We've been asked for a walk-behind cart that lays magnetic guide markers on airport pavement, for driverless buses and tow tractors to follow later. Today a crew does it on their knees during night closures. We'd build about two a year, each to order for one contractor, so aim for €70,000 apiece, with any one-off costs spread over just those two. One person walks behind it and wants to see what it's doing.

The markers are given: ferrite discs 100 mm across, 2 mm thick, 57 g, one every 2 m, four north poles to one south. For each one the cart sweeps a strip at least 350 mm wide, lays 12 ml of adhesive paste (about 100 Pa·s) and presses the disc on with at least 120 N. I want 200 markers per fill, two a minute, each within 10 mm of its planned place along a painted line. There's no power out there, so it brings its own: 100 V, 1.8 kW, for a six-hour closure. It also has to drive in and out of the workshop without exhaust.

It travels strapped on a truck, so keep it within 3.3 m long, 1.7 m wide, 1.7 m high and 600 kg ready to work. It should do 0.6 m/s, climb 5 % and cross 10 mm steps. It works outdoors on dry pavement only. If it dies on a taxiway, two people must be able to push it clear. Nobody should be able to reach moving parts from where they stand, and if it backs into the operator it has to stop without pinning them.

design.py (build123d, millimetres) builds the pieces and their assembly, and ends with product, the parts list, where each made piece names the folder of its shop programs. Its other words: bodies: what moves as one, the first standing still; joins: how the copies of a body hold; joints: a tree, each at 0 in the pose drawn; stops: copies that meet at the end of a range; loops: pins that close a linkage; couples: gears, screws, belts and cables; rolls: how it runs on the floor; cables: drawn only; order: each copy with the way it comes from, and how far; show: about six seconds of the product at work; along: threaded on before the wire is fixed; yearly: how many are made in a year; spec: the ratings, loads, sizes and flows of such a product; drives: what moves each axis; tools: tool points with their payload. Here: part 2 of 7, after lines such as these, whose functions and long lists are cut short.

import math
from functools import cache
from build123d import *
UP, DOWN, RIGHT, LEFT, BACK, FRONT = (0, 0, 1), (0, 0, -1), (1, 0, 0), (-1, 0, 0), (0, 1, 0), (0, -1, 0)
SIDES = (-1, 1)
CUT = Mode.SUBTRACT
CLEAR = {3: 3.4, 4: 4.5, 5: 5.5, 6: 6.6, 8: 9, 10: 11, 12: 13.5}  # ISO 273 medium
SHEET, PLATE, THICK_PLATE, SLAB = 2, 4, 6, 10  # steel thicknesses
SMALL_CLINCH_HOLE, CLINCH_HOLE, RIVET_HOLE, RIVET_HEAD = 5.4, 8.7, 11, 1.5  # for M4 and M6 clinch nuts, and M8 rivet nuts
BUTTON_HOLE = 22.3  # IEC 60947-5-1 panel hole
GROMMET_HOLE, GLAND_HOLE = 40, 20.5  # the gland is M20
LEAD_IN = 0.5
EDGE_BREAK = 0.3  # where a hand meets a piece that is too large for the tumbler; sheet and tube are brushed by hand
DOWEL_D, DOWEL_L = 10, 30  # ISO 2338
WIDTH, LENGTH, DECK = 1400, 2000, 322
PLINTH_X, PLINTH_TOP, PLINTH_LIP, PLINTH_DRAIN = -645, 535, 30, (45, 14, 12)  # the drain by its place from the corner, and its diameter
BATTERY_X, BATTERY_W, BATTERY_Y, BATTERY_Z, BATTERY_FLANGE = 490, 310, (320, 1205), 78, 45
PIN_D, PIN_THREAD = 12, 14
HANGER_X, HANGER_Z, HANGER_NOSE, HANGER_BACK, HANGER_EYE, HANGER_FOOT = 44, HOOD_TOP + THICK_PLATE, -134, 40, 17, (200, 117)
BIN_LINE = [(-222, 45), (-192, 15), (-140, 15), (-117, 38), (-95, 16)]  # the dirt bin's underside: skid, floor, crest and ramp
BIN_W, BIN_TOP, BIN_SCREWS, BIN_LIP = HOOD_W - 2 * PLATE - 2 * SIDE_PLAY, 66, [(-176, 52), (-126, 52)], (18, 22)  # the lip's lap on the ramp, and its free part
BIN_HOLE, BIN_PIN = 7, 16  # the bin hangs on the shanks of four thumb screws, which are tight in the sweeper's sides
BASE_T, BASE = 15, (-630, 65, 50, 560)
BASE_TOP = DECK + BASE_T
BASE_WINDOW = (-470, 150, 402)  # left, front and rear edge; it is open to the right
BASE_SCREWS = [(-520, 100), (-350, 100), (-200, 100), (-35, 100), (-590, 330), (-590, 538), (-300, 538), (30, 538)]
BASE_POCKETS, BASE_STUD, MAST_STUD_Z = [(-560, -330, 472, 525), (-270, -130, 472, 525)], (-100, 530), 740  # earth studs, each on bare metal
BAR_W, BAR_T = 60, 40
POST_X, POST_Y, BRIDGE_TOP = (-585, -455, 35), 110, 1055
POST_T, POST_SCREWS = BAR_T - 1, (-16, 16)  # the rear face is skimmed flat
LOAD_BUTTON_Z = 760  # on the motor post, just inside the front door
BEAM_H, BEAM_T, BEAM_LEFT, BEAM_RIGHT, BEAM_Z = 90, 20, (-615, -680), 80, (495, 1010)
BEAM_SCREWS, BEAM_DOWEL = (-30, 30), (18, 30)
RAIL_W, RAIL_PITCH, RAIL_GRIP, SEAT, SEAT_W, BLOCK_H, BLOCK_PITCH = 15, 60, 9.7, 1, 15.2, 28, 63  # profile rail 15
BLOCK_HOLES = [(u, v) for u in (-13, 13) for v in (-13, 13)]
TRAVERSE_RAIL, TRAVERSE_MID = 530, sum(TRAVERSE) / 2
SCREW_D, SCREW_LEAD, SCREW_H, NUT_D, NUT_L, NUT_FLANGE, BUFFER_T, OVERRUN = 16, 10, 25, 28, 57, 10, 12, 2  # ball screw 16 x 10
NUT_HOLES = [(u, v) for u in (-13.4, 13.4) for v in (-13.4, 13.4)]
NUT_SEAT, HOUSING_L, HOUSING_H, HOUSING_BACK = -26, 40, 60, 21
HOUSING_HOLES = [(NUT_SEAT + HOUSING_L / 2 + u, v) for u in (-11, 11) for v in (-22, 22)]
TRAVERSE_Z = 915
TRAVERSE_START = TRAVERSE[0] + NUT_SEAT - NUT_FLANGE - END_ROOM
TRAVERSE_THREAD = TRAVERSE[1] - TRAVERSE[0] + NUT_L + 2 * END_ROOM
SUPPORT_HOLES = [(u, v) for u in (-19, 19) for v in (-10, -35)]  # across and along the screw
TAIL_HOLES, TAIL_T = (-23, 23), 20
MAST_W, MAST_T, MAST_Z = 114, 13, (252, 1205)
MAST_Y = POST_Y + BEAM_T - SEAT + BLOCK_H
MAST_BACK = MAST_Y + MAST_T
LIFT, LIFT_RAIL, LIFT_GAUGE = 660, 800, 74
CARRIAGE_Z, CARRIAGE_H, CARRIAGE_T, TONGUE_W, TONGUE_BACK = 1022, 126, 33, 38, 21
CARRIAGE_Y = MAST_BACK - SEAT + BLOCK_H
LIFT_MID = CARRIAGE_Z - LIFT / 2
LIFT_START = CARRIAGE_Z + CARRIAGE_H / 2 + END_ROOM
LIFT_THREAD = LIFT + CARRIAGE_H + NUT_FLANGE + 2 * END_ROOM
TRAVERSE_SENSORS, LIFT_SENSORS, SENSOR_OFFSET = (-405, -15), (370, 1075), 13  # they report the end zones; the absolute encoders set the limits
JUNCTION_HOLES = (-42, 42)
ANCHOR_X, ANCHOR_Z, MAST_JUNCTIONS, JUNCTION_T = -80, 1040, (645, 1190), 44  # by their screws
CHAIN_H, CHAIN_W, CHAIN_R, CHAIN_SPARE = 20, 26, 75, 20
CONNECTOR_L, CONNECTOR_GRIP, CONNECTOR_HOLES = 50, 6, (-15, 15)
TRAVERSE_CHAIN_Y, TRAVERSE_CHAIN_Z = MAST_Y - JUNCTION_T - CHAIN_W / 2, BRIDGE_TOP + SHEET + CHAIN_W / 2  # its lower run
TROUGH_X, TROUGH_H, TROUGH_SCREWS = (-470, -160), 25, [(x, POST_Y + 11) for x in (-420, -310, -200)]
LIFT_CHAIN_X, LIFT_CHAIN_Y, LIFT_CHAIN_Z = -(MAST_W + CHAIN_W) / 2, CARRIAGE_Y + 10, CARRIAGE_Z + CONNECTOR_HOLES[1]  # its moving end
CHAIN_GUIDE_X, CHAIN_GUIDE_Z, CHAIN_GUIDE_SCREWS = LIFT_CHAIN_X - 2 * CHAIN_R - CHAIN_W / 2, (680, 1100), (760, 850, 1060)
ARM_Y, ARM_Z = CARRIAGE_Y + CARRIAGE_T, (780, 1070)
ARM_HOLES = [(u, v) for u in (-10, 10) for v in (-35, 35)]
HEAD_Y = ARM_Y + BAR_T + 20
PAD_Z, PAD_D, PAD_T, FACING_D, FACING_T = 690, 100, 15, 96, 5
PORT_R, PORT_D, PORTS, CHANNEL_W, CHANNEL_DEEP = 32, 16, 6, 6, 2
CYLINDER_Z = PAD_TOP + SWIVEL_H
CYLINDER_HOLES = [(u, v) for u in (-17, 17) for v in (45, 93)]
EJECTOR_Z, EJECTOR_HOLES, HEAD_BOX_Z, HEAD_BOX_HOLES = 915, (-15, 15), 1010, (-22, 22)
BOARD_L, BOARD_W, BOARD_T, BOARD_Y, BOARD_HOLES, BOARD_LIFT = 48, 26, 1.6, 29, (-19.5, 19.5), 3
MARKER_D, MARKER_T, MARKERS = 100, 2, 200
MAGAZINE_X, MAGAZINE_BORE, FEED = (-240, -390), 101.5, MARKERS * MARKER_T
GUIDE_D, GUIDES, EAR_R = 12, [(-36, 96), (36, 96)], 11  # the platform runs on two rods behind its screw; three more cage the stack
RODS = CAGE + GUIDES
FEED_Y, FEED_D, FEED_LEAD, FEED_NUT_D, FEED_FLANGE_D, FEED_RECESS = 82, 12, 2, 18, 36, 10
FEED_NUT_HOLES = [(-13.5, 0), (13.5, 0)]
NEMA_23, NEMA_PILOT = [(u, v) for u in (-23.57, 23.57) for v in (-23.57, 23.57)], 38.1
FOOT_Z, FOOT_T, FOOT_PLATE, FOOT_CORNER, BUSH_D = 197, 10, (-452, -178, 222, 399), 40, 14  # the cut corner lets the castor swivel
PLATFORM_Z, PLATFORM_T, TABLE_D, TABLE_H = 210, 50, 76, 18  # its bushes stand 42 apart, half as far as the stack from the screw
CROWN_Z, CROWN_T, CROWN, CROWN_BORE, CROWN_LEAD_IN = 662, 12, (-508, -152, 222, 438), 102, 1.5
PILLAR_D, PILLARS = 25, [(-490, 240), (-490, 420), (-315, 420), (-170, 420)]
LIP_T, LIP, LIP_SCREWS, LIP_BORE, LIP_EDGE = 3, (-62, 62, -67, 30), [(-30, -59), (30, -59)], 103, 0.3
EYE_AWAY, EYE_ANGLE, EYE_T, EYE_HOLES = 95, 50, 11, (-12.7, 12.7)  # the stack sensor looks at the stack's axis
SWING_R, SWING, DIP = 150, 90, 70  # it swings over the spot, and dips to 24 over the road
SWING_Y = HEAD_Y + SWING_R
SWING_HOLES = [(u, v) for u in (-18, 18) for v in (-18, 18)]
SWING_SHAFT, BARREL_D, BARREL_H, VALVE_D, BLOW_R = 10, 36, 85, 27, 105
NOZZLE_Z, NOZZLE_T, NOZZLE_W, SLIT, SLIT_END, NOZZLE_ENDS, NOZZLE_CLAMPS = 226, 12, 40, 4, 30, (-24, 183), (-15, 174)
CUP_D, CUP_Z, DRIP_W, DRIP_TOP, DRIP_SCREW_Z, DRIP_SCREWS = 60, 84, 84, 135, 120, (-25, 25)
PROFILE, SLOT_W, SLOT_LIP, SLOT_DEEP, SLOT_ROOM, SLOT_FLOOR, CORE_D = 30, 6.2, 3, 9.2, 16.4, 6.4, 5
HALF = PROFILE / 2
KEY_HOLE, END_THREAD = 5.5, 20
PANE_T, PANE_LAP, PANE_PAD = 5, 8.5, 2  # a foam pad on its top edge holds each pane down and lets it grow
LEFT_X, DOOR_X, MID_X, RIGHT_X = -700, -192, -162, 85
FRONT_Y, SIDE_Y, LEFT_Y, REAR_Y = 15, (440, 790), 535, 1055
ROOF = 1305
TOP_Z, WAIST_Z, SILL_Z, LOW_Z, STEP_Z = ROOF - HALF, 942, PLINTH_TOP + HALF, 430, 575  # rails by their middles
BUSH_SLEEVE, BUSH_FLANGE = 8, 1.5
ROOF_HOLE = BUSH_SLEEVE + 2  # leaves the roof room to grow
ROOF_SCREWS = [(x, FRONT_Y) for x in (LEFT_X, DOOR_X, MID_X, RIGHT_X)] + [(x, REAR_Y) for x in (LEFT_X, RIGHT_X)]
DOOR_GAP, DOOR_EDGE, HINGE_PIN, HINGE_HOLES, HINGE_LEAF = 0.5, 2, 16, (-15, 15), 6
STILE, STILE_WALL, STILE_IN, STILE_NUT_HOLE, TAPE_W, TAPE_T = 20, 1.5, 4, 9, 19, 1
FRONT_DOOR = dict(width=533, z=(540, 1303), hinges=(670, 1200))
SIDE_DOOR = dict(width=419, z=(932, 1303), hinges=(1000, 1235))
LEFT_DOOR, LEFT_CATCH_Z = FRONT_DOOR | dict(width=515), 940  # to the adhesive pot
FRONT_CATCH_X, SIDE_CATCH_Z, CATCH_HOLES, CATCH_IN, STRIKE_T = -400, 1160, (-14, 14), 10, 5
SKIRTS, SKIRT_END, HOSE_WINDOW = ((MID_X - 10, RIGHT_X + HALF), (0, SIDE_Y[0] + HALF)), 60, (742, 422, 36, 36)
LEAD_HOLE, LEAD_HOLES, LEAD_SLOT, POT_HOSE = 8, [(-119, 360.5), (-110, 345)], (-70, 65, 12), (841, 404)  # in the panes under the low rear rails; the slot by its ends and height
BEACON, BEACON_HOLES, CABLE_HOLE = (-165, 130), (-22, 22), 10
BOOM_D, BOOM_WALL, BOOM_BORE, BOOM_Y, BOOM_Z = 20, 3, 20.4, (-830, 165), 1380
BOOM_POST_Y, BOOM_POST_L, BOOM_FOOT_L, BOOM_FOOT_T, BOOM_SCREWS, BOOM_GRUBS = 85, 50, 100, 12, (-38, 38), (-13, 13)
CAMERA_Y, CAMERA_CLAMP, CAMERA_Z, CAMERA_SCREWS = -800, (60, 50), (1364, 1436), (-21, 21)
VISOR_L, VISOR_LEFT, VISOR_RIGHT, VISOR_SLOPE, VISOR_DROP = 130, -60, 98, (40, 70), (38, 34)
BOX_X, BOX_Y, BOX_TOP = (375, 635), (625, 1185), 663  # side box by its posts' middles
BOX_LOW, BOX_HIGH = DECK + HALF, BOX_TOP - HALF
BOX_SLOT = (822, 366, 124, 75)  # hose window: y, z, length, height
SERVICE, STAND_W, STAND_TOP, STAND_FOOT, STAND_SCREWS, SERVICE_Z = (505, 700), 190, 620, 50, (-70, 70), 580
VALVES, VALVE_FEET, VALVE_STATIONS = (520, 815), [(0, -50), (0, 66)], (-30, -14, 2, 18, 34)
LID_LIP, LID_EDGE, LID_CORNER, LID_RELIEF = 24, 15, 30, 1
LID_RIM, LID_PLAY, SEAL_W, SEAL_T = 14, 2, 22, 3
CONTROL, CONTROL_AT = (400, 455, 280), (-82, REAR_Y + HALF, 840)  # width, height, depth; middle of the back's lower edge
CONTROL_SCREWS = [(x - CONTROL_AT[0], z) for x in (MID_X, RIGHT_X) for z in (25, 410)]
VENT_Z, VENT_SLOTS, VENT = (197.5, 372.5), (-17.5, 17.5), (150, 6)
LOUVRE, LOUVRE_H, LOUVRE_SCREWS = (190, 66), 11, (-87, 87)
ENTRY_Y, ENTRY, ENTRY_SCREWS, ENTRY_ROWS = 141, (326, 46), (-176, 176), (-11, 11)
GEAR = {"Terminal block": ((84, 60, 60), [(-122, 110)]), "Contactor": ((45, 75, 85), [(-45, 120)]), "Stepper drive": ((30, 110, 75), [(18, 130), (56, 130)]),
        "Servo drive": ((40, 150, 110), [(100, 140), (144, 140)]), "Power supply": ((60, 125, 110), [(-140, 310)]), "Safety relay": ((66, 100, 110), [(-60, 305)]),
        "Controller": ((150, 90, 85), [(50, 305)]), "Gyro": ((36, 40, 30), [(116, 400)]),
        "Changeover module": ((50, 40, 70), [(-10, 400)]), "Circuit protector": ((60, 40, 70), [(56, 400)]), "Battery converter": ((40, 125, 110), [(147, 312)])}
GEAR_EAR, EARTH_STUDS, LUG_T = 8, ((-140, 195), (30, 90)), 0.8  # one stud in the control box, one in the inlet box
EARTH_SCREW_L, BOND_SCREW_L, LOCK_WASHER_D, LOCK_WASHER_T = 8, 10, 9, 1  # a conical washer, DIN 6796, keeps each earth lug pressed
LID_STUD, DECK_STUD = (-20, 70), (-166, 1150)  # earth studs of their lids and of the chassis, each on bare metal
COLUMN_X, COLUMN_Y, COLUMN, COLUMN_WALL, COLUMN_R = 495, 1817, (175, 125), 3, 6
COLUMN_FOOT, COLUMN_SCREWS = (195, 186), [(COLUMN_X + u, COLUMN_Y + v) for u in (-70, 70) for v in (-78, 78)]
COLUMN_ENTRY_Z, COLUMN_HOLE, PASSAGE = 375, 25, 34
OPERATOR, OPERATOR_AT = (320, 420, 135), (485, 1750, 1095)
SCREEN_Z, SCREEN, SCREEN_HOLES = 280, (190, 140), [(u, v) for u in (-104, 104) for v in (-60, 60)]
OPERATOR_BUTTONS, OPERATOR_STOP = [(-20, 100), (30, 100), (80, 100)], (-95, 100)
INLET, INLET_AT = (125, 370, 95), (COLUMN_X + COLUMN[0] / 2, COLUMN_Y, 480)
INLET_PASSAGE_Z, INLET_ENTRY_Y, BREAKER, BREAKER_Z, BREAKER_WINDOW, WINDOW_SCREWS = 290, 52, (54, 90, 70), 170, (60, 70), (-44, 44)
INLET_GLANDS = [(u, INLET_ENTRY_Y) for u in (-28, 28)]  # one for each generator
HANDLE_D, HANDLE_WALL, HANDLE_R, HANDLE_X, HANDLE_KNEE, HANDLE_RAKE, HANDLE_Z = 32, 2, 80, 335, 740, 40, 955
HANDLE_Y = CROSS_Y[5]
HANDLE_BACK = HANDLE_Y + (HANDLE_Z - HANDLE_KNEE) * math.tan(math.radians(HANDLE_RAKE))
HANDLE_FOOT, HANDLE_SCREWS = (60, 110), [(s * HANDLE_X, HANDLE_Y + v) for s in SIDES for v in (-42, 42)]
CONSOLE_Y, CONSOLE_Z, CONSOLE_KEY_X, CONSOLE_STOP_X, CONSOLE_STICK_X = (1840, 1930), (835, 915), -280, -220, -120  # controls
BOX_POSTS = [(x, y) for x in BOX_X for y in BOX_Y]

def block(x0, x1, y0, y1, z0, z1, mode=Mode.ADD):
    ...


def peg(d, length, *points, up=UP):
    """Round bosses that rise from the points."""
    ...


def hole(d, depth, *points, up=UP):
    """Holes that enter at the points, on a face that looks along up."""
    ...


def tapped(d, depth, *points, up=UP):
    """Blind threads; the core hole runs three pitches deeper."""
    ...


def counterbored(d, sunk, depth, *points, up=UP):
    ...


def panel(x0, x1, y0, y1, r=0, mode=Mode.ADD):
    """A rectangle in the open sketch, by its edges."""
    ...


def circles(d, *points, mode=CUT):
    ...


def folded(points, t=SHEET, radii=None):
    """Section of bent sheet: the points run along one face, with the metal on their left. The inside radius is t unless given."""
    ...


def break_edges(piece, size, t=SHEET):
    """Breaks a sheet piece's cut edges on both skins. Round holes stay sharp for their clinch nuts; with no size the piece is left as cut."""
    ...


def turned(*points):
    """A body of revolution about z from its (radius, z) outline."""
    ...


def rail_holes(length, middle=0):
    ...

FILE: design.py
def make_hanger_pin():
    return tapped_rod(PIN_D, 2 * HANGER_X, 6, PIN_THREAD)


def make_dirt_bin(edge=EDGE_BREAK):
    """The brush throws the grit up the ramp and over the crest. It holds a litre, and comes out under the nose of the raised hood."""
    with BuildPart() as pan:
        extrude(Plane.YZ * folded(BIN_LINE), BIN_W / 2, both=True)
        break_edges(pan, edge)
    return pan.part


def make_bin_end():
    skid, heel, _, crest, edge = BIN_LINE
    with BuildPart() as end:
        with BuildSketch() as outline:
            Polygon((skid[0] - SHEET, skid[1]), (heel[0] - 1, heel[1] - 1), (edge[0] + 3, heel[1] - 1), (edge[0] + 3, crest[1]), (crest[0] + 7, BIN_TOP), (skid[0] - SHEET, BIN_TOP), align=None)
            fillet(outline.vertices(), SHEET)
            circles(BIN_HOLE, *[(y, z - (BIN_HOLE - 6) / 2) for y, z in BIN_SCREWS])
        extrude(amount=PLATE / 2, both=True)
    return end.part


# ---------------------------------------------------------------- bridge, slides and head
def make_module_base():
    with BuildPart() as base:
        with BuildSketch():
            panel(*BASE, 10)
            panel(BASE_WINDOW[0], BASE[1] + 50, *BASE_WINDOW[1:], 12, CUT)
            circles(CLEAR[6], *BASE_SCREWS)
            circles(CLEAR[5], *[(u, SWING_Y + v) for u, v in SWING_HOLES])
            circles(BARREL_D + 1, (0, SWING_Y))
            circles(DOWEL_D, *[(x, POST_Y - BAR_T / 2) for x in POST_X])
            circles(4, BASE_STUD)
            for pocket in BASE_POCKETS:
                panel(*pocket, 12, CUT)
        extrude(amount=BASE_T)
        counterbored(8, 8.5, BASE_T, *[(x + u, POST_Y - BAR_T / 2, 0) for x in POST_X for u in POST_SCREWS], *[(x, y, 0) for x, y in PILLARS], up=DOWN)
    return base.part


def bridge_post(d=0, holes=()):
    """Its origin lies on the road, under the middle of its rear face. Its dowel holes are reamed with base and beams, once the rails are clocked parallel."""
    with BuildPart() as post:
        block(-BAR_W / 2, BAR_W / 2, -POST_T, 0, BASE_TOP, BRIDGE_TOP)
        tapped(8, 20, *[(u, -BAR_T / 2, BASE_TOP) for u in POST_SCREWS], up=DOWN)
        r, deep = DOWEL_D / 2, DOWEL_L / 2 + 2
        with Locations((0, -BAR_T / 2, BASE_TOP)):  # reamed, and ending in the drill's point
            add(turned((0, 0), (r, 0), (r, deep), (r - 0.15, deep), (r - 0.15, deep + 0.5), (0, deep + 3.4)), mode=CUT)
        tapped(8, 16, *[(0, 0, z + v) for z in BEAM_Z for v in BEAM_SCREWS], up=BACK)
        hole(DOWEL_D, POST_T, *[(BEAM_DOWEL[0], 0, z + BEAM_DOWEL[1]) for z in BEAM_Z], up=BACK)
        if holes:
            tapped(d, 12, *[(x, 0, TRAVERSE_Z + v) for x, v in holes], up=BACK)
    return post.part


def make_outer_post():
    return bridge_post()


def make_motor_post():
    with BuildPart() as post:
        add(bridge_post(5, [(TRAVERSE_START + along - POST_X[1], across) for across, along in SUPPORT_HOLES]))
        tapped(4, 10, *[(u, -POST_T, LOAD_BUTTON_Z) for u in HEAD_BOX_HOLES], up=FRONT)
    return post.part


def make_tail_post():
    return bridge_post(6, [(TRAVERSE_START + TRAVERSE_THREAD + TAIL_T / 2 - POST_X[2], v) for v in TAIL_HOLES])


def bridge_beam(left):
    with BuildPart() as beam:
        block(left, BEAM_RIGHT, 0, BEAM_T, -BEAM_H / 2, BEAM_H / 2)
        block(left, BEAM_RIGHT, BEAM_T - SEAT, BEAM_T, -SEAT_W / 2, SEAT_W / 2, CUT)  # the rail's seat and shoulder
        tapped(4, 12, *[(x, BEAM_T - SEAT, 0) for x in rail_holes(TRAVERSE_RAIL, TRAVERSE_MID)], up=BACK)
        counterbored(8, 8.5, BEAM_T, *[(x, BEAM_T, v) for x in POST_X for v in BEAM_SCREWS], up=BACK)
        hole(DOWEL_D, BEAM_T, *[(x + BEAM_DOWEL[0], BEAM_T, BEAM_DOWEL[1]) for x in POST_X], up=BACK)
    return beam.part


def make_lower_beam():
    return bridge_beam(BEAM_LEFT[0])


def make_upper_beam():
    with BuildPart() as beam:
        add(bridge_beam(BEAM_LEFT[1]))
        hole(8, BEAM_T, *[(x, 0, -SENSOR_OFFSET) for x in TRAVERSE_SENSORS], up=FRONT)  # M8 x 1 for the end sensors
        tapped(4, 10, *[(ANCHOR_X + u, 0, ANCHOR_Z - BEAM_Z[1]) for u in JUNCTION_HOLES], up=FRONT)
        tapped(4, 10, *[(x, y - POST_Y, BEAM_H / 2) for x, y in TROUGH_SCREWS])
    return beam.part


def make_nut_housing():
    """Its origin lies on the screw's axis, at the mast's middle."""
    face = MAST_Y - POST_Y - SCREW_H
    with BuildPart() as housing:
        block(NUT_SEAT, NUT_SEAT + HOUSING_L, -HOUSING_BACK, face, -HOUSING_H / 2, HOUSING_H / 2)
        hole(NUT_D, HOUSING_L, (NUT_SEAT, 0, 0), up=LEFT)  # H7 for the ball nut
        chamfer(housing.edges().filter_by(GeomType.CIRCLE).sort_by(Axis.X)[0], LEAD_IN)
        tapped(5, 12, *[(NUT_SEAT, u, v) for u, v in NUT_HOLES], up=LEFT)
        tapped(6, 15, *[(x, face, z) for x, z in HOUSING_HOLES], up=BACK)
    return housing.part


def make_mast():
    """Its origin lies on the road, under the middle of its front face."""
    with BuildPart() as mast:
        block(-MAST_W / 2, MAST_W / 2, 0, MAST_T, *MAST_Z)
        for s in SIDES:  # the rails' seats and shoulders
            block((s * LIFT_GAUGE - SEAT_W) / 2, (s * LIFT_GAUGE + SEAT_W) / 2, MAST_T - SEAT, MAST_T, *MAST_Z, CUT)
        hole(4, MAST_T, *[(s * LIFT_GAUGE / 2, MAST_T, z) for s in SIDES for z in rail_holes(LIFT_RAIL, LIFT_MID)], up=BACK)
        counterbored(4, 5.5, MAST_T, *[(s * BLOCK_PITCH / 2 + u, MAST_T, z + v) for s in SIDES for z in BEAM_Z for u, v in BLOCK_HOLES], up=BACK)
        counterbored(6, 6.5, MAST_T, *[(x, MAST_T, TRAVERSE_Z + z) for x, z in HOUSING_HOLES], up=BACK)
        hole(5, MAST_T, *[(across, MAST_T, LIFT_START - along) for across, along in SUPPORT_HOLES], up=BACK)
        hole(6, MAST_T, *[(u, MAST_T, LIFT_START - LIFT_THREAD - TAIL_T / 2) for u in TAIL_HOLES], up=BACK)
        hole(8, MAST_T, *[(0, MAST_T, z) for z in LIFT_SENSORS], up=BACK)  # M8 x 1 for the end sensors
        hole(4, MAST_T, *[(u, MAST_T, z) for u in JUNCTION_HOLES for z in MAST_JUNCTIONS], (0, MAST_T, MAST_STUD_Z), up=BACK)
        tapped(4, 10, *[(-MAST_W / 2, MAST_T / 2, z) for z in CHAIN_GUIDE_SCREWS], up=LEFT)
    return mast.part


def make_lift_carriage():
    """Its origin lies on the face that bears on the four blocks; the tongue between them holds the ball nut."""
    axis, low = MAST_BACK + SCREW_H - CARRIAGE_Y, -CARRIAGE_H / 2
    with BuildPart() as carriage:
        with BuildSketch():
            panel(-MAST_W / 2, MAST_W / 2, 0, CARRIAGE_T)
            panel(-TONGUE_W / 2, TONGUE_W / 2, axis - TONGUE_BACK, 0)
        extrude(amount=CARRIAGE_H / 2, both=True)
        hole(SCREW_D + 4, CARRIAGE_H, (0, axis, low), up=DOWN)
        hole(NUT_D, NUT_L - NUT_FLANGE + 1, (0, axis, low), up=DOWN)  # H7 for the ball nut
        chamfer(carriage.edges().filter_by(GeomType.CIRCLE).sort_by(Axis.Z)[0], LEAD_IN)
        tapped(5, 12, *[(u, axis + v, low) for u, v in NUT_HOLES], up=DOWN)
        counterbored(4, 7.5, CARRIAGE_T, *[(s * LIFT_GAUGE / 2 + u, CARRIAGE_T, t * BLOCK_PITCH / 2 + v) for s in SIDES for t in SIDES for u, v in BLOCK_HOLES], up=BACK)
        tapped(6, 13, *[(u, CARRIAGE_T, v) for u, v in ARM_HOLES], up=BACK)
        tapped(4, 8, *[(-MAST_W / 2, LIFT_CHAIN_Y - CARRIAGE_Y, LIFT_CHAIN_Z - CARRIAGE_Z + v) for v in CONNECTOR_HOLES], up=LEFT)
    return carriage.part


def make_chain_trough(edge=EDGE_BREAK):
    """The traverse chain's lower run lies in it, on top of the bridge."""
    front = TRAVERSE_CHAIN_Y - CHAIN_W / 2 - 2 * SHEET
    with BuildPart() as trough:
        extrude(Plane.YZ.offset(TROUGH_X[0]) * folded([(front, TROUGH_H), (front, 0), (POST_Y + BEAM_T, 0)]), TROUGH_X[1] - TROUGH_X[0], dir=RIGHT)
        hole(CLEAR[4], SHEET, *[(x, y, SHEET) for x, y in TROUGH_SCREWS])
        hole(SMALL_CLINCH_HOLE, SHEET, *[(TRAVERSE_MID + u, TRAVERSE_CHAIN_Y, SHEET) for u in CONNECTOR_HOLES])
        break_edges(trough, edge)
    return trough.part


def make_chain_guide(edge=EDGE_BREAK):
    """Stands out from the mast's edge; the lift chain's standing run leans on its outer flange. Its origin is the mast's."""
    root, web, (low, top) = -MAST_W / 2, LIFT_CHAIN_Y - MAST_Y - CHAIN_W / 2 - SHEET, CHAIN_GUIDE_Z
    with BuildPart() as guide:
        extrude(Plane.XY.offset(low) * folded([(root, 0), (root, web), (CHAIN_GUIDE_X, web), (CHAIN_GUIDE_X, web + SHEET + CHAIN_W)]), top - low, dir=UP)
        hole(CLEAR[4], SHEET, *[(root, MAST_T / 2, z) for z in CHAIN_GUIDE_SCREWS], up=RIGHT)
        hole(SMALL_CLINCH_HOLE, SHEET, *[(CHAIN_GUIDE_X, LIFT_CHAIN_Y - MAST_Y, LIFT_CHAIN_Z - LIFT / 2 + v) for v in CONNECTOR_HOLES], up=RIGHT)
        break_edges(guide, edge)
    return guide.part


def make_head_arm():
    with BuildPart() as arm:
        block(-BAR_W / 2, BAR_W / 2, 0, BAR_T, *ARM_Z)
        counterbored(6, 11, BAR_T, *[(u, BAR_T, CARRIAGE_Z + v) for u, v in ARM_HOLES], up=BACK)
        tapped(5, 12, *[(u, BAR_T, CYLINDER_Z + v) for u, v in CYLINDER_HOLES], up=BACK)
        tapped(4, 10, *[(u, BAR_T, EJECTOR_Z) for u in EJECTOR_HOLES], *[(u, BAR_T, HEAD_BOX_Z) for u in HEAD_BOX_HOLES], up=BACK)
    return arm.part


def make_pad():
    with BuildPart() as pad:
        peg(PAD_D, PAD_T, (0, 0, 0))
        chamfer(pad.edges().filter_by(GeomType.CIRCLE), 2 * LEAD_IN)
        with BuildSketch():  # the channel leads the vacuum to the facing's ports
            Circle(PORT_R + CHANNEL_W / 2)
            Circle(PORT_R - CHANNEL_W / 2, mode=CUT)
        extrude(amount=CHANNEL_DEEP, mode=CUT)
        hole(8, PAD_T, (0, 0, PAD_T))
        hole(5, PAD_T, (0, -PORT_R, PAD_T))
        tapped(3, 7, *[(u, BOARD_Y, PAD_T) for u in BOARD_HOLES])
    return pad.part


def make_pad_facing():
    with BuildPart() as facing:
        with BuildSketch():
            Circle(FACING_D / 2)
            with PolarLocations(PORT_R, PORTS):
                Circle(PORT_D / 2, mode=CUT)
        extrude(amount=FACING_T)
    return facing.part


def make_polarity_board():
    with BuildPart() as board:
        with BuildSketch():
            RectangleRounded(BOARD_L, BOARD_W, 2)
            circles(3.2, *[(u, 0) for u in BOARD_HOLES])
        extrude(amount=BOARD_T)
    return board.part


# ---------------------------------------------------------------- magazines and nozzle
def in_magazines(points):
    return [(x + u, HEAD_Y + v) for x in MAGAZINE_X for u, v in points]


def at_stack_sensor(u, v):
    """A point by its distances along and across the sensor's beam, from the sensor's middle."""
    return tuple(Vector(EYE_AWAY + u, v).rotate(Axis.Z, EYE_ANGLE))[:2]


def make_magazine_crown():
    with BuildPart() as crown:
        with BuildSketch():
            panel(*CROWN, 10)
            circles(CROWN_BORE, *in_magazines([(0, 0)]))
            circles(NEMA_PILOT + 0.1, *in_magazines([(0, FEED_Y)]))
            circles(4, *in_magazines([(u, FEED_Y + v) for u, v in NEMA_23]))
            circles(4, *in_magazines(LIP_SCREWS))
            circles(3, *in_magazines([at_stack_sensor(0, v) for v in EYE_HOLES]))
            circles(CLEAR[8], *PILLARS)
        extrude(amount=CROWN_T)
        chamfer([edge for edge in crown.edges().group_by(Axis.Z)[0].filter_by(GeomType.CIRCLE) if edge.radius > MARKER_D / 2], CROWN_LEAD_IN)  # gathers the discs from the cage
        counterbored(4, 5, CROWN_T, *[(x, y, CROWN_T) for x, y in in_magazines(RODS)])
    return crown.part


def make_magazine_foot():
    with BuildPart() as foot:
        with BuildSketch() as outline:
            panel(*FOOT_PLATE)
            chamfer(outline.vertices().group_by(Axis.X)[0].sort_by(Axis.Y)[0], FOOT_CORNER)
            fillet(outline.vertices(), 10)
            circles(MARKER_D - 20, *in_magazines([(0, 0)]))  # grit falls through
            circles(CLEAR[4], *in_magazines(RODS))
            circles(BUSH_D, *in_magazines([(0, FEED_Y)]))
        extrude(amount=FOOT_T)
    return foot.part


def tapped_rod(d, length, thread, depth):
    with BuildPart() as rod:
        peg(d, length, (0, 0, 0))
        chamfer(rod.edges().filter_by(GeomType.CIRCLE), LEAD_IN)
        tapped(thread, depth, (0, 0, length))
        tapped(thread, depth, (0, 0, 0), up=DOWN)
    return rod.part


def make_guide_rod():
    return tapped_rod(GUIDE_D, CROWN_Z - FOOT_Z - FOOT_T, 4, 11)


def make_pillar():
    return tapped_rod(PILLAR_D, CROWN_Z - BASE_TOP, 8, 20)


def make_platform():
    front, rear, half = -TABLE_D / 2 - 2, GUIDES[1][1] + EAR_R + 1, GUIDES[1][0] + EAR_R
    with BuildPart() as platform:
        with BuildSketch() as outline:
            Polygon((1 - TABLE_D / 2, front), (TABLE_D / 2 - 1, front), (half, rear), (-half, rear), align=None)
            fillet(outline.vertices(), EAR_R)
            circles(BUSH_D, *GUIDES)  # H7 for a flanged bush at each end
            circles(FEED_NUT_D + 0.5, (0, FEED_Y))
        extrude(amount=PLATFORM_T)
        peg(TABLE_D, TABLE_H, (0, 0, PLATFORM_T))
        hole(FEED_FLANGE_D + 1, FEED_RECESS, (0, FEED_Y, 0), up=DOWN)
        tapped(4, 13, *[(u, FEED_Y + v, FEED_RECESS) for u, v in FEED_NUT_HOLES], up=DOWN)
    return platform.part


def make_separator_lip():
    """The discs cling to each other. The top one slides over this lip, whose edge is broken, while the lip stops the second."""
    with BuildPart() as lip:
        with BuildSketch():
            panel(*LIP, 4)
            circles(LIP_BORE, (0, 0))
            circles(CLEAR[4], *LIP_SCREWS)
        extrude(amount=LIP_T)
        chamfer([edge for edge in lip.edges().group_by(Axis.Z)[-1].filter_by(GeomType.CIRCLE) if edge.radius > MARKER_D / 2], LIP_EDGE)
    return lip.part


def make_nozzle_arm():
    with BuildPart() as arm:
        with BuildSketch():
            panel(*NOZZLE_ENDS, -NOZZLE_W / 2, NOZZLE_W / 2, 3)
            circles(SWING_SHAFT, (0, 0))
            circles(VALVE_D, (SWING_R, 0))
            circles(8, (BLOW_R, 0))
            panel(NOZZLE_ENDS[0], SLIT_END, -SLIT / 2, SLIT / 2, mode=CUT)  # runs on past the shaft, so that the jaws can close
            circles(SLIT, (SLIT_END, 0))
            panel(SWING_R, NOZZLE_ENDS[1], -SLIT / 2, SLIT / 2, mode=CUT)
        extrude(amount=NOZZLE_T)
        clamps = [(x, -NOZZLE_W / 2, NOZZLE_T / 2) for x in NOZZLE_CLAMPS]
        hole(4, NOZZLE_W, *clamps, up=FRONT)
        counterbored(4, 8, NOZZLE_W / 2, *clamps, up=FRONT)
    return arm.part


def make_drip_bracket():
    wall = BATTERY_X - BATTERY_W / 2 - SWING_R
    with BuildPart() as bracket:
        extrude(Plane.XZ * folded([(-DRIP_W / 2, CUP_Z - PLATE), (wall, CUP_Z - PLATE), (wall, DRIP_TOP)], PLATE), DRIP_W / 2, both=True)
        hole(CUP_D + 0.5, PLATE, (0, 0, CUP_Z))
        hole(CLEAR[6] + 0.4, PLATE, *[(wall, v, DRIP_SCREW_Z) for v in DRIP_SCREWS], up=RIGHT)
    return bracket.part


# ---------------------------------------------------------------- cabinet and side box
def profile_outline():
    side = [(HALF, 1 - HALF), (HALF, -SLOT_W / 2), (HALF - SLOT_LIP, -SLOT_W / 2), (HALF - SLOT_LIP, -SLOT_ROOM / 2),
            (HALF - SLOT_DEEP + (SLOT_ROOM - SLOT_FLOOR) / 2, -SLOT_ROOM / 2), (HALF - SLOT_DEEP, -SLOT_FLOOR / 2)]
    side += [(x, -y) for x, y in side[::-1]]
    return [p for turn in (lambda x, y: (x, y), lambda x, y: (-y, x), lambda x, y: (-x, -y), lambda x, y: (y, -x)) for p in (turn(*q) for q in side)]


def profile(start, end, across_x=(), across_y=(), screws=()):
    with BuildPart() as bar:
        with BuildSketch():
            Polygon(*profile_outline(), align=None)
            Circle(CORE_D / 2, mode=CUT)
        extrude(amount=end - start)
        hole(6, END_THREAD, (0, 0, end - start))
        hole(6, END_THREAD, (0, 0, 0), up=DOWN)
        for z in across_x:
            hole(KEY_HOLE, PROFILE, (HALF, 0, z - start), up=RIGHT)
        for z in across_y:
            hole(KEY_HOLE, PROFILE, (0, HALF, z - start), up=BACK)
        for z in screws:
            counterbored(6, SLOT_DEEP, PROFILE, (0, HALF, z - start), up=BACK)
    return bar.part


def between(a, b, screws=()):
    """A rail between the posts whose middles are a and b."""
    return profile(a + HALF, b - HALF, screws=screws)


def make_door_post():
    return profile(PLINTH_TOP, ROOF, (SILL_Z, TOP_Z), (SILL_Z, TOP_Z))


def make_front_post():
    return profile(DECK, ROOF, (LOW_Z, WAIST_Z, TOP_Z))


def make_corner_post():
    return profile(LOW_Z - HALF, ROOF, (LOW_Z, WAIST_Z, TOP_Z), (LOW_Z, WAIST_Z, TOP_Z))


def make_rear_post():
    return profile(DECK, ROOF, (LOW_Z, TOP_Z), (LOW_Z, TOP_Z))


def make_side_post():
    return profile(DECK, TOP_Z - HALF, (), (LOW_Z, STEP_Z, WAIST_Z))


def make_back_post():
    return profile(DECK, TOP_Z - HALF, (LOW_Z, SILL_Z))


def make_left_post():
    return between(SILL_Z, TOP_Z)


def make_door_rail():
    return between(LEFT_X, DOOR_X)


def make_bay_rail():
    return between(MID_X, RIGHT_X)


def make_front_side_rail():
    return between(FRONT_Y, SIDE_Y[0])


def make_mid_side_rail():
    return between(*SIDE_Y)


def make_rear_side_rail():
    return between(SIDE_Y[1], REAR_Y)


def make_rear_sill():
    return between(LEFT_X, MID_X)


def make_rear_top_rail():
    return between(LEFT_X, RIGHT_X, [MID_X])


def make_left_rail():
    return between(FRONT_Y, REAR_Y, [LEFT_Y])


def make_right_top_rail():
    return between(FRONT_Y, REAR_Y, SIDE_Y)


def make_box_post():
    return profile(DECK, BOX_TOP, (BOX_LOW, BOX_HIGH), (BOX_LOW, BOX_HIGH))


def make_box_end_rail():
    return between(*BOX_X)


def make_box_side_rail():
    return between(*BOX_Y)


def pane(a, b, low, high):
    """Stands on the floor of the lower rail's slot, between members whose middles are a, b, low and high. Its origin is the middle of that rail."""
    half = (b - a) / 2 - HALF + PANE_LAP
    with BuildPart() as sheet:
        with BuildSketch():
            panel(-half, half, HALF - SLOT_DEEP, high - low - HALF + SLOT_DEEP - PANE_PAD, 3)
        extrude(amount=PANE_T / 2, both=True)
    return sheet.part


def make_front_lower_pane():
    return pane(MID_X, RIGHT_X, LOW_Z, WAIST_Z)


def make_front_upper_pane():
    return pane(MID_X, RIGHT_X, WAIST_Z, TOP_Z)


def make_front_side_pane():
    return pane(FRONT_Y, SIDE_Y[0], LOW_Z, WAIST_Z)


def make_mid_side_pane():
    return pane(*SIDE_Y, STEP_Z, TOP_Z)


def make_rear_side_pane():
    return pane(SIDE_Y[1], REAR_Y, LOW_Z, TOP_Z)


def make_rear_narrow_pane():
    return pane(MID_X, RIGHT_X, LOW_Z, TOP_Z)


def make_rear_wide_pane():
    return pane(LEFT_X, MID_X, SILL_Z, TOP_Z)


def make_left_pane():
    return pane(FRONT_Y, LEFT_Y, SILL_Z, TOP_Z)


def make_box_end_pane():
    return pane(*BOX_X, BOX_LOW, BOX_HIGH)


def make_box_outer_pane():
    return pane(*BOX_Y, BOX_LOW, BOX_HIGH)


def windowed_pane(span, low, high, window):
    y, z, length, height = window
    with BuildPart() as sheet:
        add(pane(*span, low, high))
        with BuildSketch():
            with Locations((y - sum(span) / 2, z - low + height / 2)):
                RectangleRounded(length, height, 8)
        extrude(amount=PANE_T, both=True, mode=CUT)
    return sheet.part

def make_box_inner_pane():
    return windowed_pane(BOX_Y, BOX_LOW, BOX_HIGH, BOX_SLOT)


def make_mid_lower_pane():
    """Stands on the deck; the adhesive's hose passes through it."""
    return windowed_pane(SIDE_Y, DECK - HALF + SLOT_DEEP, STEP_Z, HOSE_WINDOW)


def lower_pane(a, b, holes):
    """Stands on the deck under a low rail, and lets leads and hoses through one by one."""
    low = DECK - HALF + SLOT_DEEP
    with BuildPart() as sheet:
        add(pane(a, b, low, LOW_Z))
        hole(LEAD_HOLE, PANE_T, *[(u - (a + b) / 2, z - low, PANE_T / 2) for u, z in holes])
    return sheet.part


def make_side_lower_pane():
    return lower_pane(SIDE_Y[1], REAR_Y, [*[(VALVES[1] + y, DECK + z) for _, y, z in VALVE_PORTS[4:]], POT_HOSE])


def make_rear_lower_pane():
    """The leads that lie on the deck pass under it."""
    (left, right, high), middle = LEAD_SLOT, (MID_X + RIGHT_X) / 2
    with BuildPart() as sheet:
        add(lower_pane(MID_X, RIGHT_X, LEAD_HOLES))
        with BuildSketch():
            panel(left - middle, right - middle, -10, HALF - SLOT_DEEP + high, 3)
        extrude(amount=PANE_T, both=True, mode=CUT)
    return sheet.part


def make_box_lid():
    with BuildPart() as lid:
        with BuildSketch():
            panel(BOX_X[0] - HALF, BOX_X[1] + HALF, BOX_Y[0] - HALF, BOX_Y[1] + HALF, 3)
            circles(ROOF_HOLE, *BOX_POSTS)
        extrude(amount=PANE_T)
    return lid.part


def make_roof():
    with BuildPart() as roof:
        with BuildSketch():
            panel(LEFT_X - HALF, RIGHT_X + HALF, 0, REAR_Y + HALF, 3)
            panel(RIGHT_X - HALF - 14, RIGHT_X + 2 * PROFILE, BOOM_POST_Y - BOOM_FOOT_L / 2 - 3, BOOM_POST_Y + BOOM_FOOT_L / 2 + 3, 5, CUT)  # for the boom's post and the camera's lead
            circles(ROOF_HOLE, *ROOF_SCREWS)
            circles(CLEAR[4], *[(BEACON[0] + u, BEACON[1]) for u in BEACON_HOLES])
            circles(CABLE_HOLE, BEACON)
        extrude(amount=PANE_T)
    return roof.part


def door(size, handle):
    """x runs from the free edge to the hinge pin at 0, y is the height over the road, z points out."""
    with BuildPart() as leaf:
        with BuildSketch():
            panel(-size["width"] - DOOR_EDGE, -DOOR_EDGE, *size["z"], 3)
            circles(CLEAR[4], *handle)
        extrude(amount=PANE_T)
    return leaf.part


def make_front_door():
    return door(FRONT_DOOR, [(FRONT_CATCH_X + u - MID_X + HINGE_PIN, TOP_Z - HALF - CATCH_IN) for u in CATCH_HOLES])


def make_side_door():
    return door(SIDE_DOOR, [(PROFILE + CATCH_IN - SIDE_Y[0] + HINGE_PIN, SIDE_CATCH_Z + v) for v in CATCH_HOLES])


def make_left_door():
    return door(LEFT_DOOR, [(LEFT_Y + HINGE_PIN + HALF + CATCH_IN - REAR_Y, LEFT_CATCH_Z + v) for v in CATCH_HOLES])


def frame_size(size):
    """Width and height of a door's frame, over its mitres."""
    return size["width"] - 2 * STILE_IN, size["z"][1] - size["z"][0] - 2 * STILE_IN


def frame_middle(size):
    return -DOOR_EDGE - size["width"] / 2, sum(size["z"]) / 2


def door_tube(length):
    half = length / 2
    with BuildPart() as tube:
        with BuildSketch():
            Polygon((-half, -STILE / 2), (half, -STILE / 2), (half - STILE, STILE / 2), (STILE - half, STILE / 2), align=None)
        extrude(amount=STILE / 2, both=True)
        Box(length, STILE - 2 * STILE_WALL, STILE - 2 * STILE_WALL, mode=CUT)
    return tube.part


def hinge_stile(size):
    """The holes for the hinges' rivet nuts also vent the frame while it is welded."""
    with BuildPart() as stile:
        add(door_tube(frame_size(size)[1]))
        hole(STILE_NUT_HOLE, STILE_WALL, *[(z + v - frame_middle(size)[1], 0, STILE / 2) for z in size["hinges"] for v in HINGE_HOLES])
    return stile.part


def make_hinge_stile():
    return hinge_stile(FRONT_DOOR)


def make_side_hinge_stile():
    return hinge_stile(SIDE_DOOR)


def make_free_stile():
    return door_tube(frame_size(FRONT_DOOR)[1])


def make_side_free_stile():
    return door_tube(frame_size(SIDE_DOOR)[1])


def make_front_door_rail():
    return door_tube(frame_size(FRONT_DOOR)[0])


def make_side_door_rail():
    return door_tube(frame_size(SIDE_DOOR)[0])


def make_left_door_rail():
    return door_tube(frame_size(LEFT_DOOR)[0])


def skirt(a, b):
    """Hangs on the outer face of a rail; its origin lies at that rail's height."""
    half = (b - a) / 2
    with BuildPart() as sheet:
        with BuildSketch():
            panel(-half, half, DECK + SHEET - LOW_Z, HALF, 3)
            circles(ROOF_HOLE, *[(s * (half - SKIRT_END), 0) for s in SIDES])
        extrude(amount=PANE_T)
    return sheet.part


def make_front_skirt():
    return skirt(*SKIRTS[0])


def make_side_skirt():
    return skirt(*SKIRTS[1])


def make_boom_post():
    high = BOOM_Z - ROOF
    top = high + BOOM_D / 2 + 9
    with BuildPart() as post:
        with BuildSketch(Plane.YZ) as outline:
            panel(-BOOM_FOOT_L / 2, BOOM_FOOT_L / 2, 0, BOOM_FOOT_T)
            panel(-BOOM_POST_L / 2, BOOM_POST_L / 2, 0, top)
            fillet([v for v in outline.vertices().group_by(Axis.Y)[1] if abs(v.X) < BOOM_FOOT_L / 2], 6.5)
        extrude(amount=HALF, both=True)
        hole(BOOM_BORE, BOOM_POST_L, (0, BOOM_POST_L / 2, high), up=BACK)
        hole(CLEAR[6], BOOM_FOOT_T, *[(0, v, BOOM_FOOT_T) for v in BOOM_SCREWS])
        hole(6, top - high, *[(0, v, top) for v in BOOM_GRUBS])
    return post.part


def make_boom():
    with BuildPart() as boom:
        with BuildSketch():
            Circle(BOOM_D / 2)
            Circle(BOOM_D / 2 - BOOM_WALL, mode=CUT)
        extrude(amount=BOOM_Y[1] - BOOM_Y[0])
    return boom.part


def make_camera_clamp():
    (width, length), (low, top) = CAMERA_CLAMP, [z - BOOM_Z for z in CAMERA_Z]
    with BuildPart() as clamp:
        with BuildSketch(Plane.XY.offset(low)):
            RectangleRounded(width, length, 5)
            circles(CLEAR[6], *[(u, 0) for u in CAMERA_SCREWS])
        extrude(amount=top - low)
        hole(BOOM_BORE, length, (0, length / 2, 0), up=BACK)
        hole(6, width / 2, (width / 2, length / 4, 0), up=RIGHT)
    return clamp.part


def make_camera_visor():
    with BuildPart() as visor:
        extrude(Plane.XZ * folded([(VISOR_LEFT - VISOR_SLOPE[0], -VISOR_SLOPE[1]), (VISOR_LEFT, 0), (VISOR_RIGHT, 0), (VISOR_RIGHT, -VISOR_DROP[0])], radii=(2 * SHEET, 2 * SHEET)), VISOR_L / 2, both=True)
        extrude(Plane.YZ.offset(VISOR_LEFT + 8) * folded([(-VISOR_L / 2 - 2 * SHEET, -VISOR_DROP[1]), (-VISOR_L / 2 - 2 * SHEET, 0), (-VISOR_L / 2 + 10, 0)]), VISOR_RIGHT - VISOR_LEFT - 18, dir=RIGHT)
        hole(CLEAR[6], SHEET, *[(u, 0, SHEET) for u in CAMERA_SCREWS])
    return visor.part


def make_service_stand():
    high = STAND_TOP - DECK
    with BuildPart() as stand:
        extrude(Plane.YZ * folded([(0, high), (0, 0), (STAND_FOOT, 0)], PLATE), STAND_W / 2, both=True)
        hole(CLEAR[6], PLATE, *[(u, STAND_FOOT - 18, PLATE) for u in STAND_SCREWS])
        hole(CLEAR[6], PLATE, *[(u, 0, SERVICE_Z - DECK) for u in STAND_SCREWS], up=FRONT)
    return stand.part


# ---------------------------------------------------------------- enclosures, column and handle
def case_shell(size):
    """Floor, back and top in one; the back lies on y = 0 and the case opens toward +y."""
    width, height, depth = size
    with BuildPart() as shell:
        extrude(Plane.YZ * folded([(depth - SHEET - SEAL_T, height), (0, height), (0, 0), (depth - SHEET - SEAL_T, 0)]), width / 2, both=True)
    return shell.part


def lid_screws(size):
    return [(s * (size[0] / 2 - LID_EDGE), z) for s in SIDES for z in (LID_CORNER, size[1] - LID_CORNER)]


def case_side(size):
    """The right side, welded tight into the shell; its lip carries two clinch nuts for the lid. Its origin lies at half height."""
    width, height, seat = *size[:2], size[2] - SHEET - SEAL_T
    with BuildPart() as side:
        extrude(folded([(width / 2, SHEET), (width / 2, seat), (width / 2 - LID_LIP, seat)]), height / 2 - SHEET, both=True)
        chamfer(side.edges().filter_by(Axis.X).group_by(Axis.Y)[0], SHEET)  # clears the shell's bends
        hole(SMALL_CLINCH_HOLE, SHEET, *[(x, seat, z - height / 2) for x, z in lid_screws(size)[2:]], up=BACK)
    return side.part


def case_lid(size, studs=()):
    width, height, depth = size
    half, top, rim = width / 2 + LID_PLAY + SHEET, height + LID_PLAY + SHEET, depth - LID_RIM
    with BuildPart() as lid:
        extrude(folded([(half, rim), (half, depth), (-half, depth), (-half, rim)]), height - LID_RELIEF, dir=UP)
        extrude(Plane.YZ * folded([(depth, height / 2), (depth, top), (rim, top)]), width / 2 - LID_RELIEF, both=True)
        hole(CLEAR[5], SHEET, *[(x, depth, z) for x, z in lid_screws(size)], up=BACK)
        for x, z in studs:
            hole(SMALL_CLINCH_HOLE, SHEET, (x, depth, z), up=BACK)
    return lid.part


def gear_screws(size, places):
    return [(x, z + s * (size[1] / 2 + GEAR_EAR)) for x, z in places for s in SIDES]


CONTROL_NUTS = [p for size, places in GEAR.values() for p in gear_screws(size, places)] + [EARTH_STUDS[0]]
INLET_NUTS = gear_screws(BREAKER, [(0, BREAKER_Z)]) + [EARTH_STUDS[1]]


def make_control_shell(edge=EDGE_BREAK):
    with BuildPart() as shell:
        add(case_shell(CONTROL))
        hole(CLEAR[6] + 0.4, SHEET, *[(x, 0, z) for x, z in CONTROL_SCREWS], up=FRONT)
        hole(SMALL_CLINCH_HOLE, SHEET, *[(x, 0, z) for x, z in CONTROL_NUTS], up=FRONT)
        hole(SMALL_CLINCH_HOLE, SHEET, *[(x, ENTRY_Y, SHEET) for x in ENTRY_SCREWS])
        with BuildSketch():
            with Locations((0, ENTRY_Y)):
                RectangleRounded(*ENTRY, 3)
        extrude(amount=SHEET, mode=CUT)
        break_edges(shell, edge)
    return shell.part


def make_control_right_side():
    with BuildPart() as side:
        add(case_side(CONTROL))
        with BuildSketch(Plane.YZ.offset(CONTROL[0] / 2)):
            with Locations(*[(CONTROL[2] / 2, z + v - CONTROL[1] / 2) for z in VENT_Z for v in VENT_SLOTS]):
                SlotOverall(*VENT)
            circles(SMALL_CLINCH_HOLE, *[(CONTROL[2] / 2 + u, z - CONTROL[1] / 2) for z in VENT_Z for u in LOUVRE_SCREWS], mode=Mode.ADD)
        extrude(amount=-SHEET, mode=CUT)
    return side.part


def make_control_left_side():
    with BuildPart() as side:
        add(mirror(make_control_right_side(), Plane.YZ, mode=Mode.PRIVATE))
    return side.part


def make_control_lid(edge=EDGE_BREAK):
    with BuildPart() as lid:
        add(case_lid(CONTROL, [LID_STUD]))
        break_edges(lid, edge)
    return lid.part


def make_operator_shell(edge=EDGE_BREAK):
    with BuildPart() as shell:
        add(case_shell(OPERATOR))
        hole(2 * PASSAGE, SHEET, (COLUMN_X - OPERATOR_AT[0], COLUMN_Y - OPERATOR_AT[1], SHEET))
        break_edges(shell, edge)
    return shell.part


def make_operator_side():
    return case_side(OPERATOR)


def make_operator_lid(edge=EDGE_BREAK):
    with BuildPart() as lid:
        add(case_lid(OPERATOR))
        with BuildSketch(Plane.XZ.offset(-OPERATOR[2])):
            with Locations((0, SCREEN_Z)):
                RectangleRounded(*SCREEN, 1)
            circles(BUTTON_HOLE, *OPERATOR_BUTTONS, OPERATOR_STOP, mode=Mode.ADD)
        extrude(amount=SHEET, mode=CUT)
        hole(CLEAR[4], SHEET, *[(u, OPERATOR[2], SCREEN_Z + v) for u, v in SCREEN_HOLES], up=BACK)
        break_edges(lid, edge)
    return lid.part


def make_inlet_shell(edge=EDGE_BREAK):
    with BuildPart() as shell:
        add(case_shell(INLET))
        hole(SMALL_CLINCH_HOLE, SHEET, *[(x, 0, z) for x, z in INLET_NUTS], up=FRONT)
        hole(PASSAGE, SHEET, (0, 0, INLET_PASSAGE_Z), up=FRONT)
        hole(GLAND_HOLE, SHEET, *[(x, y, SHEET) for x, y in INLET_GLANDS])
        break_edges(shell, edge)
    return shell.part


def make_inlet_side():
    return case_side(INLET)


def make_inlet_lid(edge=EDGE_BREAK):
    with BuildPart() as lid:
        add(case_lid(INLET, [LID_STUD]))
        with BuildSketch(Plane.XZ.offset(-INLET[2])):
            with Locations((0, BREAKER_Z)):
                RectangleRounded(*BREAKER_WINDOW, 3)
        extrude(amount=SHEET, mode=CUT)
        hole(CLEAR[4], SHEET, *[(0, INLET[2], BREAKER_Z + v) for v in WINDOW_SCREWS], up=BACK)
        break_edges(lid, edge)
    return lid.part


def make_column():
    """Its origin lies on the road."""
    width, depth = COLUMN
    with BuildPart() as column:
        with BuildSketch(Plane.XY.offset(DECK + SLAB)):
            RectangleRounded(width, depth, COLUMN_R)
            RectangleRounded(width - 2 * COLUMN_WALL, depth - 2 * COLUMN_WALL, COLUMN_R - COLUMN_WALL, mode=CUT)
        extrude(amount=OPERATOR_AT[2] - PLATE - DECK - SLAB)
        hole(11, COLUMN_WALL, *[(width / 2, -u, INLET_AT[2] + z) for u, z in INLET_NUTS], up=RIGHT)  # room for the inlet box's nuts
        hole(COLUMN_HOLE, COLUMN_WALL, (width / 2, 0, INLET_AT[2] + INLET_PASSAGE_Z), up=RIGHT)
        hole(COLUMN_HOLE, COLUMN_WALL, (-width / 2, 0, COLUMN_ENTRY_Z), up=LEFT)
    return column.part


def make_column_head(edge=EDGE_BREAK):
    with BuildPart() as head:
        with BuildSketch():
            panel(SHEET - OPERATOR[0] / 2, OPERATOR[0] / 2 - SHEET, SHEET, OPERATOR[2] - SHEET, SHEET)
            circles(2 * PASSAGE, (COLUMN_X - OPERATOR_AT[0], COLUMN_Y - OPERATOR_AT[1]))
        extrude(amount=-PLATE)
        break_edges(head, edge, PLATE)
    return head.part


def foot_plate(size, screws, drain):
    with BuildPart() as foot:
        with BuildSketch():
            RectangleRounded(*size, SLAB)
            circles(CLEAR[8] + 1, *screws)
            circles(drain, (0, 0))
        extrude(amount=SLAB)
    return foot.part


def make_column_foot():
    return foot_plate(COLUMN_FOOT, [(x - COLUMN_X, y - COLUMN_Y) for x, y in COLUMN_SCREWS], 3 * PASSAGE)


def make_handle_foot():
    return foot_plate(HANDLE_FOOT, [(0, y - HANDLE_Y) for _, y in HANDLE_SCREWS[:2]], 20)


def handle_line():
    leg = [(HANDLE_X, 0, DECK + SLAB), (HANDLE_X, 0, HANDLE_KNEE), (HANDLE_X, HANDLE_BACK - HANDLE_Y, HANDLE_Z)]
    return [(-x, y, z) for x, y, z in leg] + leg[::-1]


def make_handle():
    with BuildPart() as handle:
        with BuildLine() as path:
            FilletPolyline(*handle_line(), radius=HANDLE_R)
        with BuildSketch(Plane(handle_line()[0])):
            Circle(HANDLE_D / 2)
            Circle(HANDLE_D / 2 - HANDLE_WALL, mode=CUT)
        sweep(path=path.wire())
    return handle.part


def make_console(edge=EDGE_BREAK):
    half, (low, top) = (CONSOLE_Y[1] - CONSOLE_Y[0]) / 2, CONSOLE_Z
    with BuildPart() as console:
        extrude(Plane.YZ * folded([(half, (low - top) / 2), (half, 0), (-half, 0), (-half, low - top)]), HANDLE_X - HANDLE_D / 2 - PLATE, both=True)
        hole(BUTTON_HOLE, SHEET, *[(x, 0, 0) for x in (CONSOLE_KEY_X, CONSOLE_STOP_X, CONSOLE_STICK_X)])
        break_edges(console, edge)
    return console.part


def make_console_end():
    with BuildPart() as end:
        with BuildSketch():
            RectangleRounded(CONSOLE_Y[1] - CONSOLE_Y[0], CONSOLE_Z[1] - CONSOLE_Z[0], 2 * SHEET)
        extrude(amount=PLATE)
    return end.part


# ---------------------------------------------------------------- standard parts
def hex_socket(across, depth, z):
    with BuildSketch(Plane.XY.offset(z)) as socket:
        RegularPolygon(across / 2, 6, major_radius=False)
    extrude(socket.sketch, -depth, mode=CUT)


@cache
def cap_screw(d, length):
    """ISO 4762"""
    with BuildPart() as screw:
        peg({3: 5.5, 4: 7, 5: 8.5, 6: 10, 8: 13, 10: 16, 12: 18}[d], d, (0, 0, 0))
        peg(d, length, (0, 0, 0), up=DOWN)
        hex_socket({3: 2.5, 4: 3, 5: 4, 6: 5, 8: 6, 10: 8, 12: 10}[d], 0.55 * d, d)
    return screw.part


@cache
def button_screw(d, length):
    """ISO 7380"""
    r, high = {4: 3.8, 5: 4.75, 6: 5.25}[d], 0.55 * d
    with BuildPart() as screw:
        add(turned((0, -length), (d / 2, -length), (d / 2, 0), (r, 0), (r, 0.2 * high), (0.85 * r, 0.55 * high), (0.5 * r, high), (0, high)))
        hex_socket(0.6 * d, 0.6 * high, high)
    return screw.part


def earth_screw(length):
    """M4 with a captive conical lock washer, which is drawn pressed flat. Its origin is the washer's underside."""
    with BuildPart() as screw:
        peg(LOCK_WASHER_D, LOCK_WASHER_T, (0, 0, 0))
        with Locations((0, 0, LOCK_WASHER_T)):
            add(button_screw(4, length))
    return screw.part


@cache
def grub_screw(d, length):
    """ISO 4026"""
    with BuildPart() as screw:
        peg(d, length, (0, 0, 0), up=DOWN)
        hex_socket(d / 2, 2.3, 0)
    return screw.part


@cache
def hex_nut(d, across, high, collar=0):
    with BuildPart() as nut:
        with BuildSketch():
            RegularPolygon(across / 2, 6, major_radius=False)
        extrude(amount=high)
        if collar:
            peg(across - 1, high + collar, (0, 0, 0))
        hole(d, high + collar, (0, 0, high + collar))
    return nut.part


def ring(outside, inside, high, low=0):
    return turned((inside / 2, low), (outside / 2, low), (outside / 2, high), (inside / 2, high))


def make_clinch_nut():
    return turned((3, -0.9), (CLINCH_HOLE / 2, -0.9), (CLINCH_HOLE / 2, 0), (5.5, 0), (5.5, 4), (3, 4))


def make_small_clinch_nut():
    return turned((2, -0.9), (SMALL_CLINCH_HOLE / 2, -0.9), (SMALL_CLINCH_HOLE / 2, 0), (3.95, 0), (3.95, 2), (2, 2))


def make_earth_lug():
    with BuildPart() as lug:
        with BuildSketch():
            Circle(4.5)
            panel(-2, 2, -14, 0)
            Circle(2.15, mode=CUT)
        extrude(amount=LUG_T)
        peg(4, 7, (0, -14, 2.2), up=BACK)
    return lug.part


def make_pane_bush():
    return turned((3.2, -PANE_T), (BUSH_SLEEVE / 2, -PANE_T), (BUSH_SLEEVE / 2, 0), (9, 0), (9, BUSH_FLANGE), (3.2, BUSH_FLANGE))


def make_boom_cap():
    r = BOOM_D / 2 - BOOM_WALL + 0.02
    return turned((0, -11), (r - 1, -11), (r, -9), (r, 0), (BOOM_D / 2, 0), (BOOM_D / 2, 2), (r, 3.5), (0, 3.5))


def make_dowel():
    """ISO 2338"""
    with BuildPart() as dowel:
        peg(DOWEL_D, DOWEL_L, (0, 0, 0))
        chamfer(dowel.edges().filter_by(GeomType.CIRCLE), 2 * LEAD_IN)
    return dowel.part
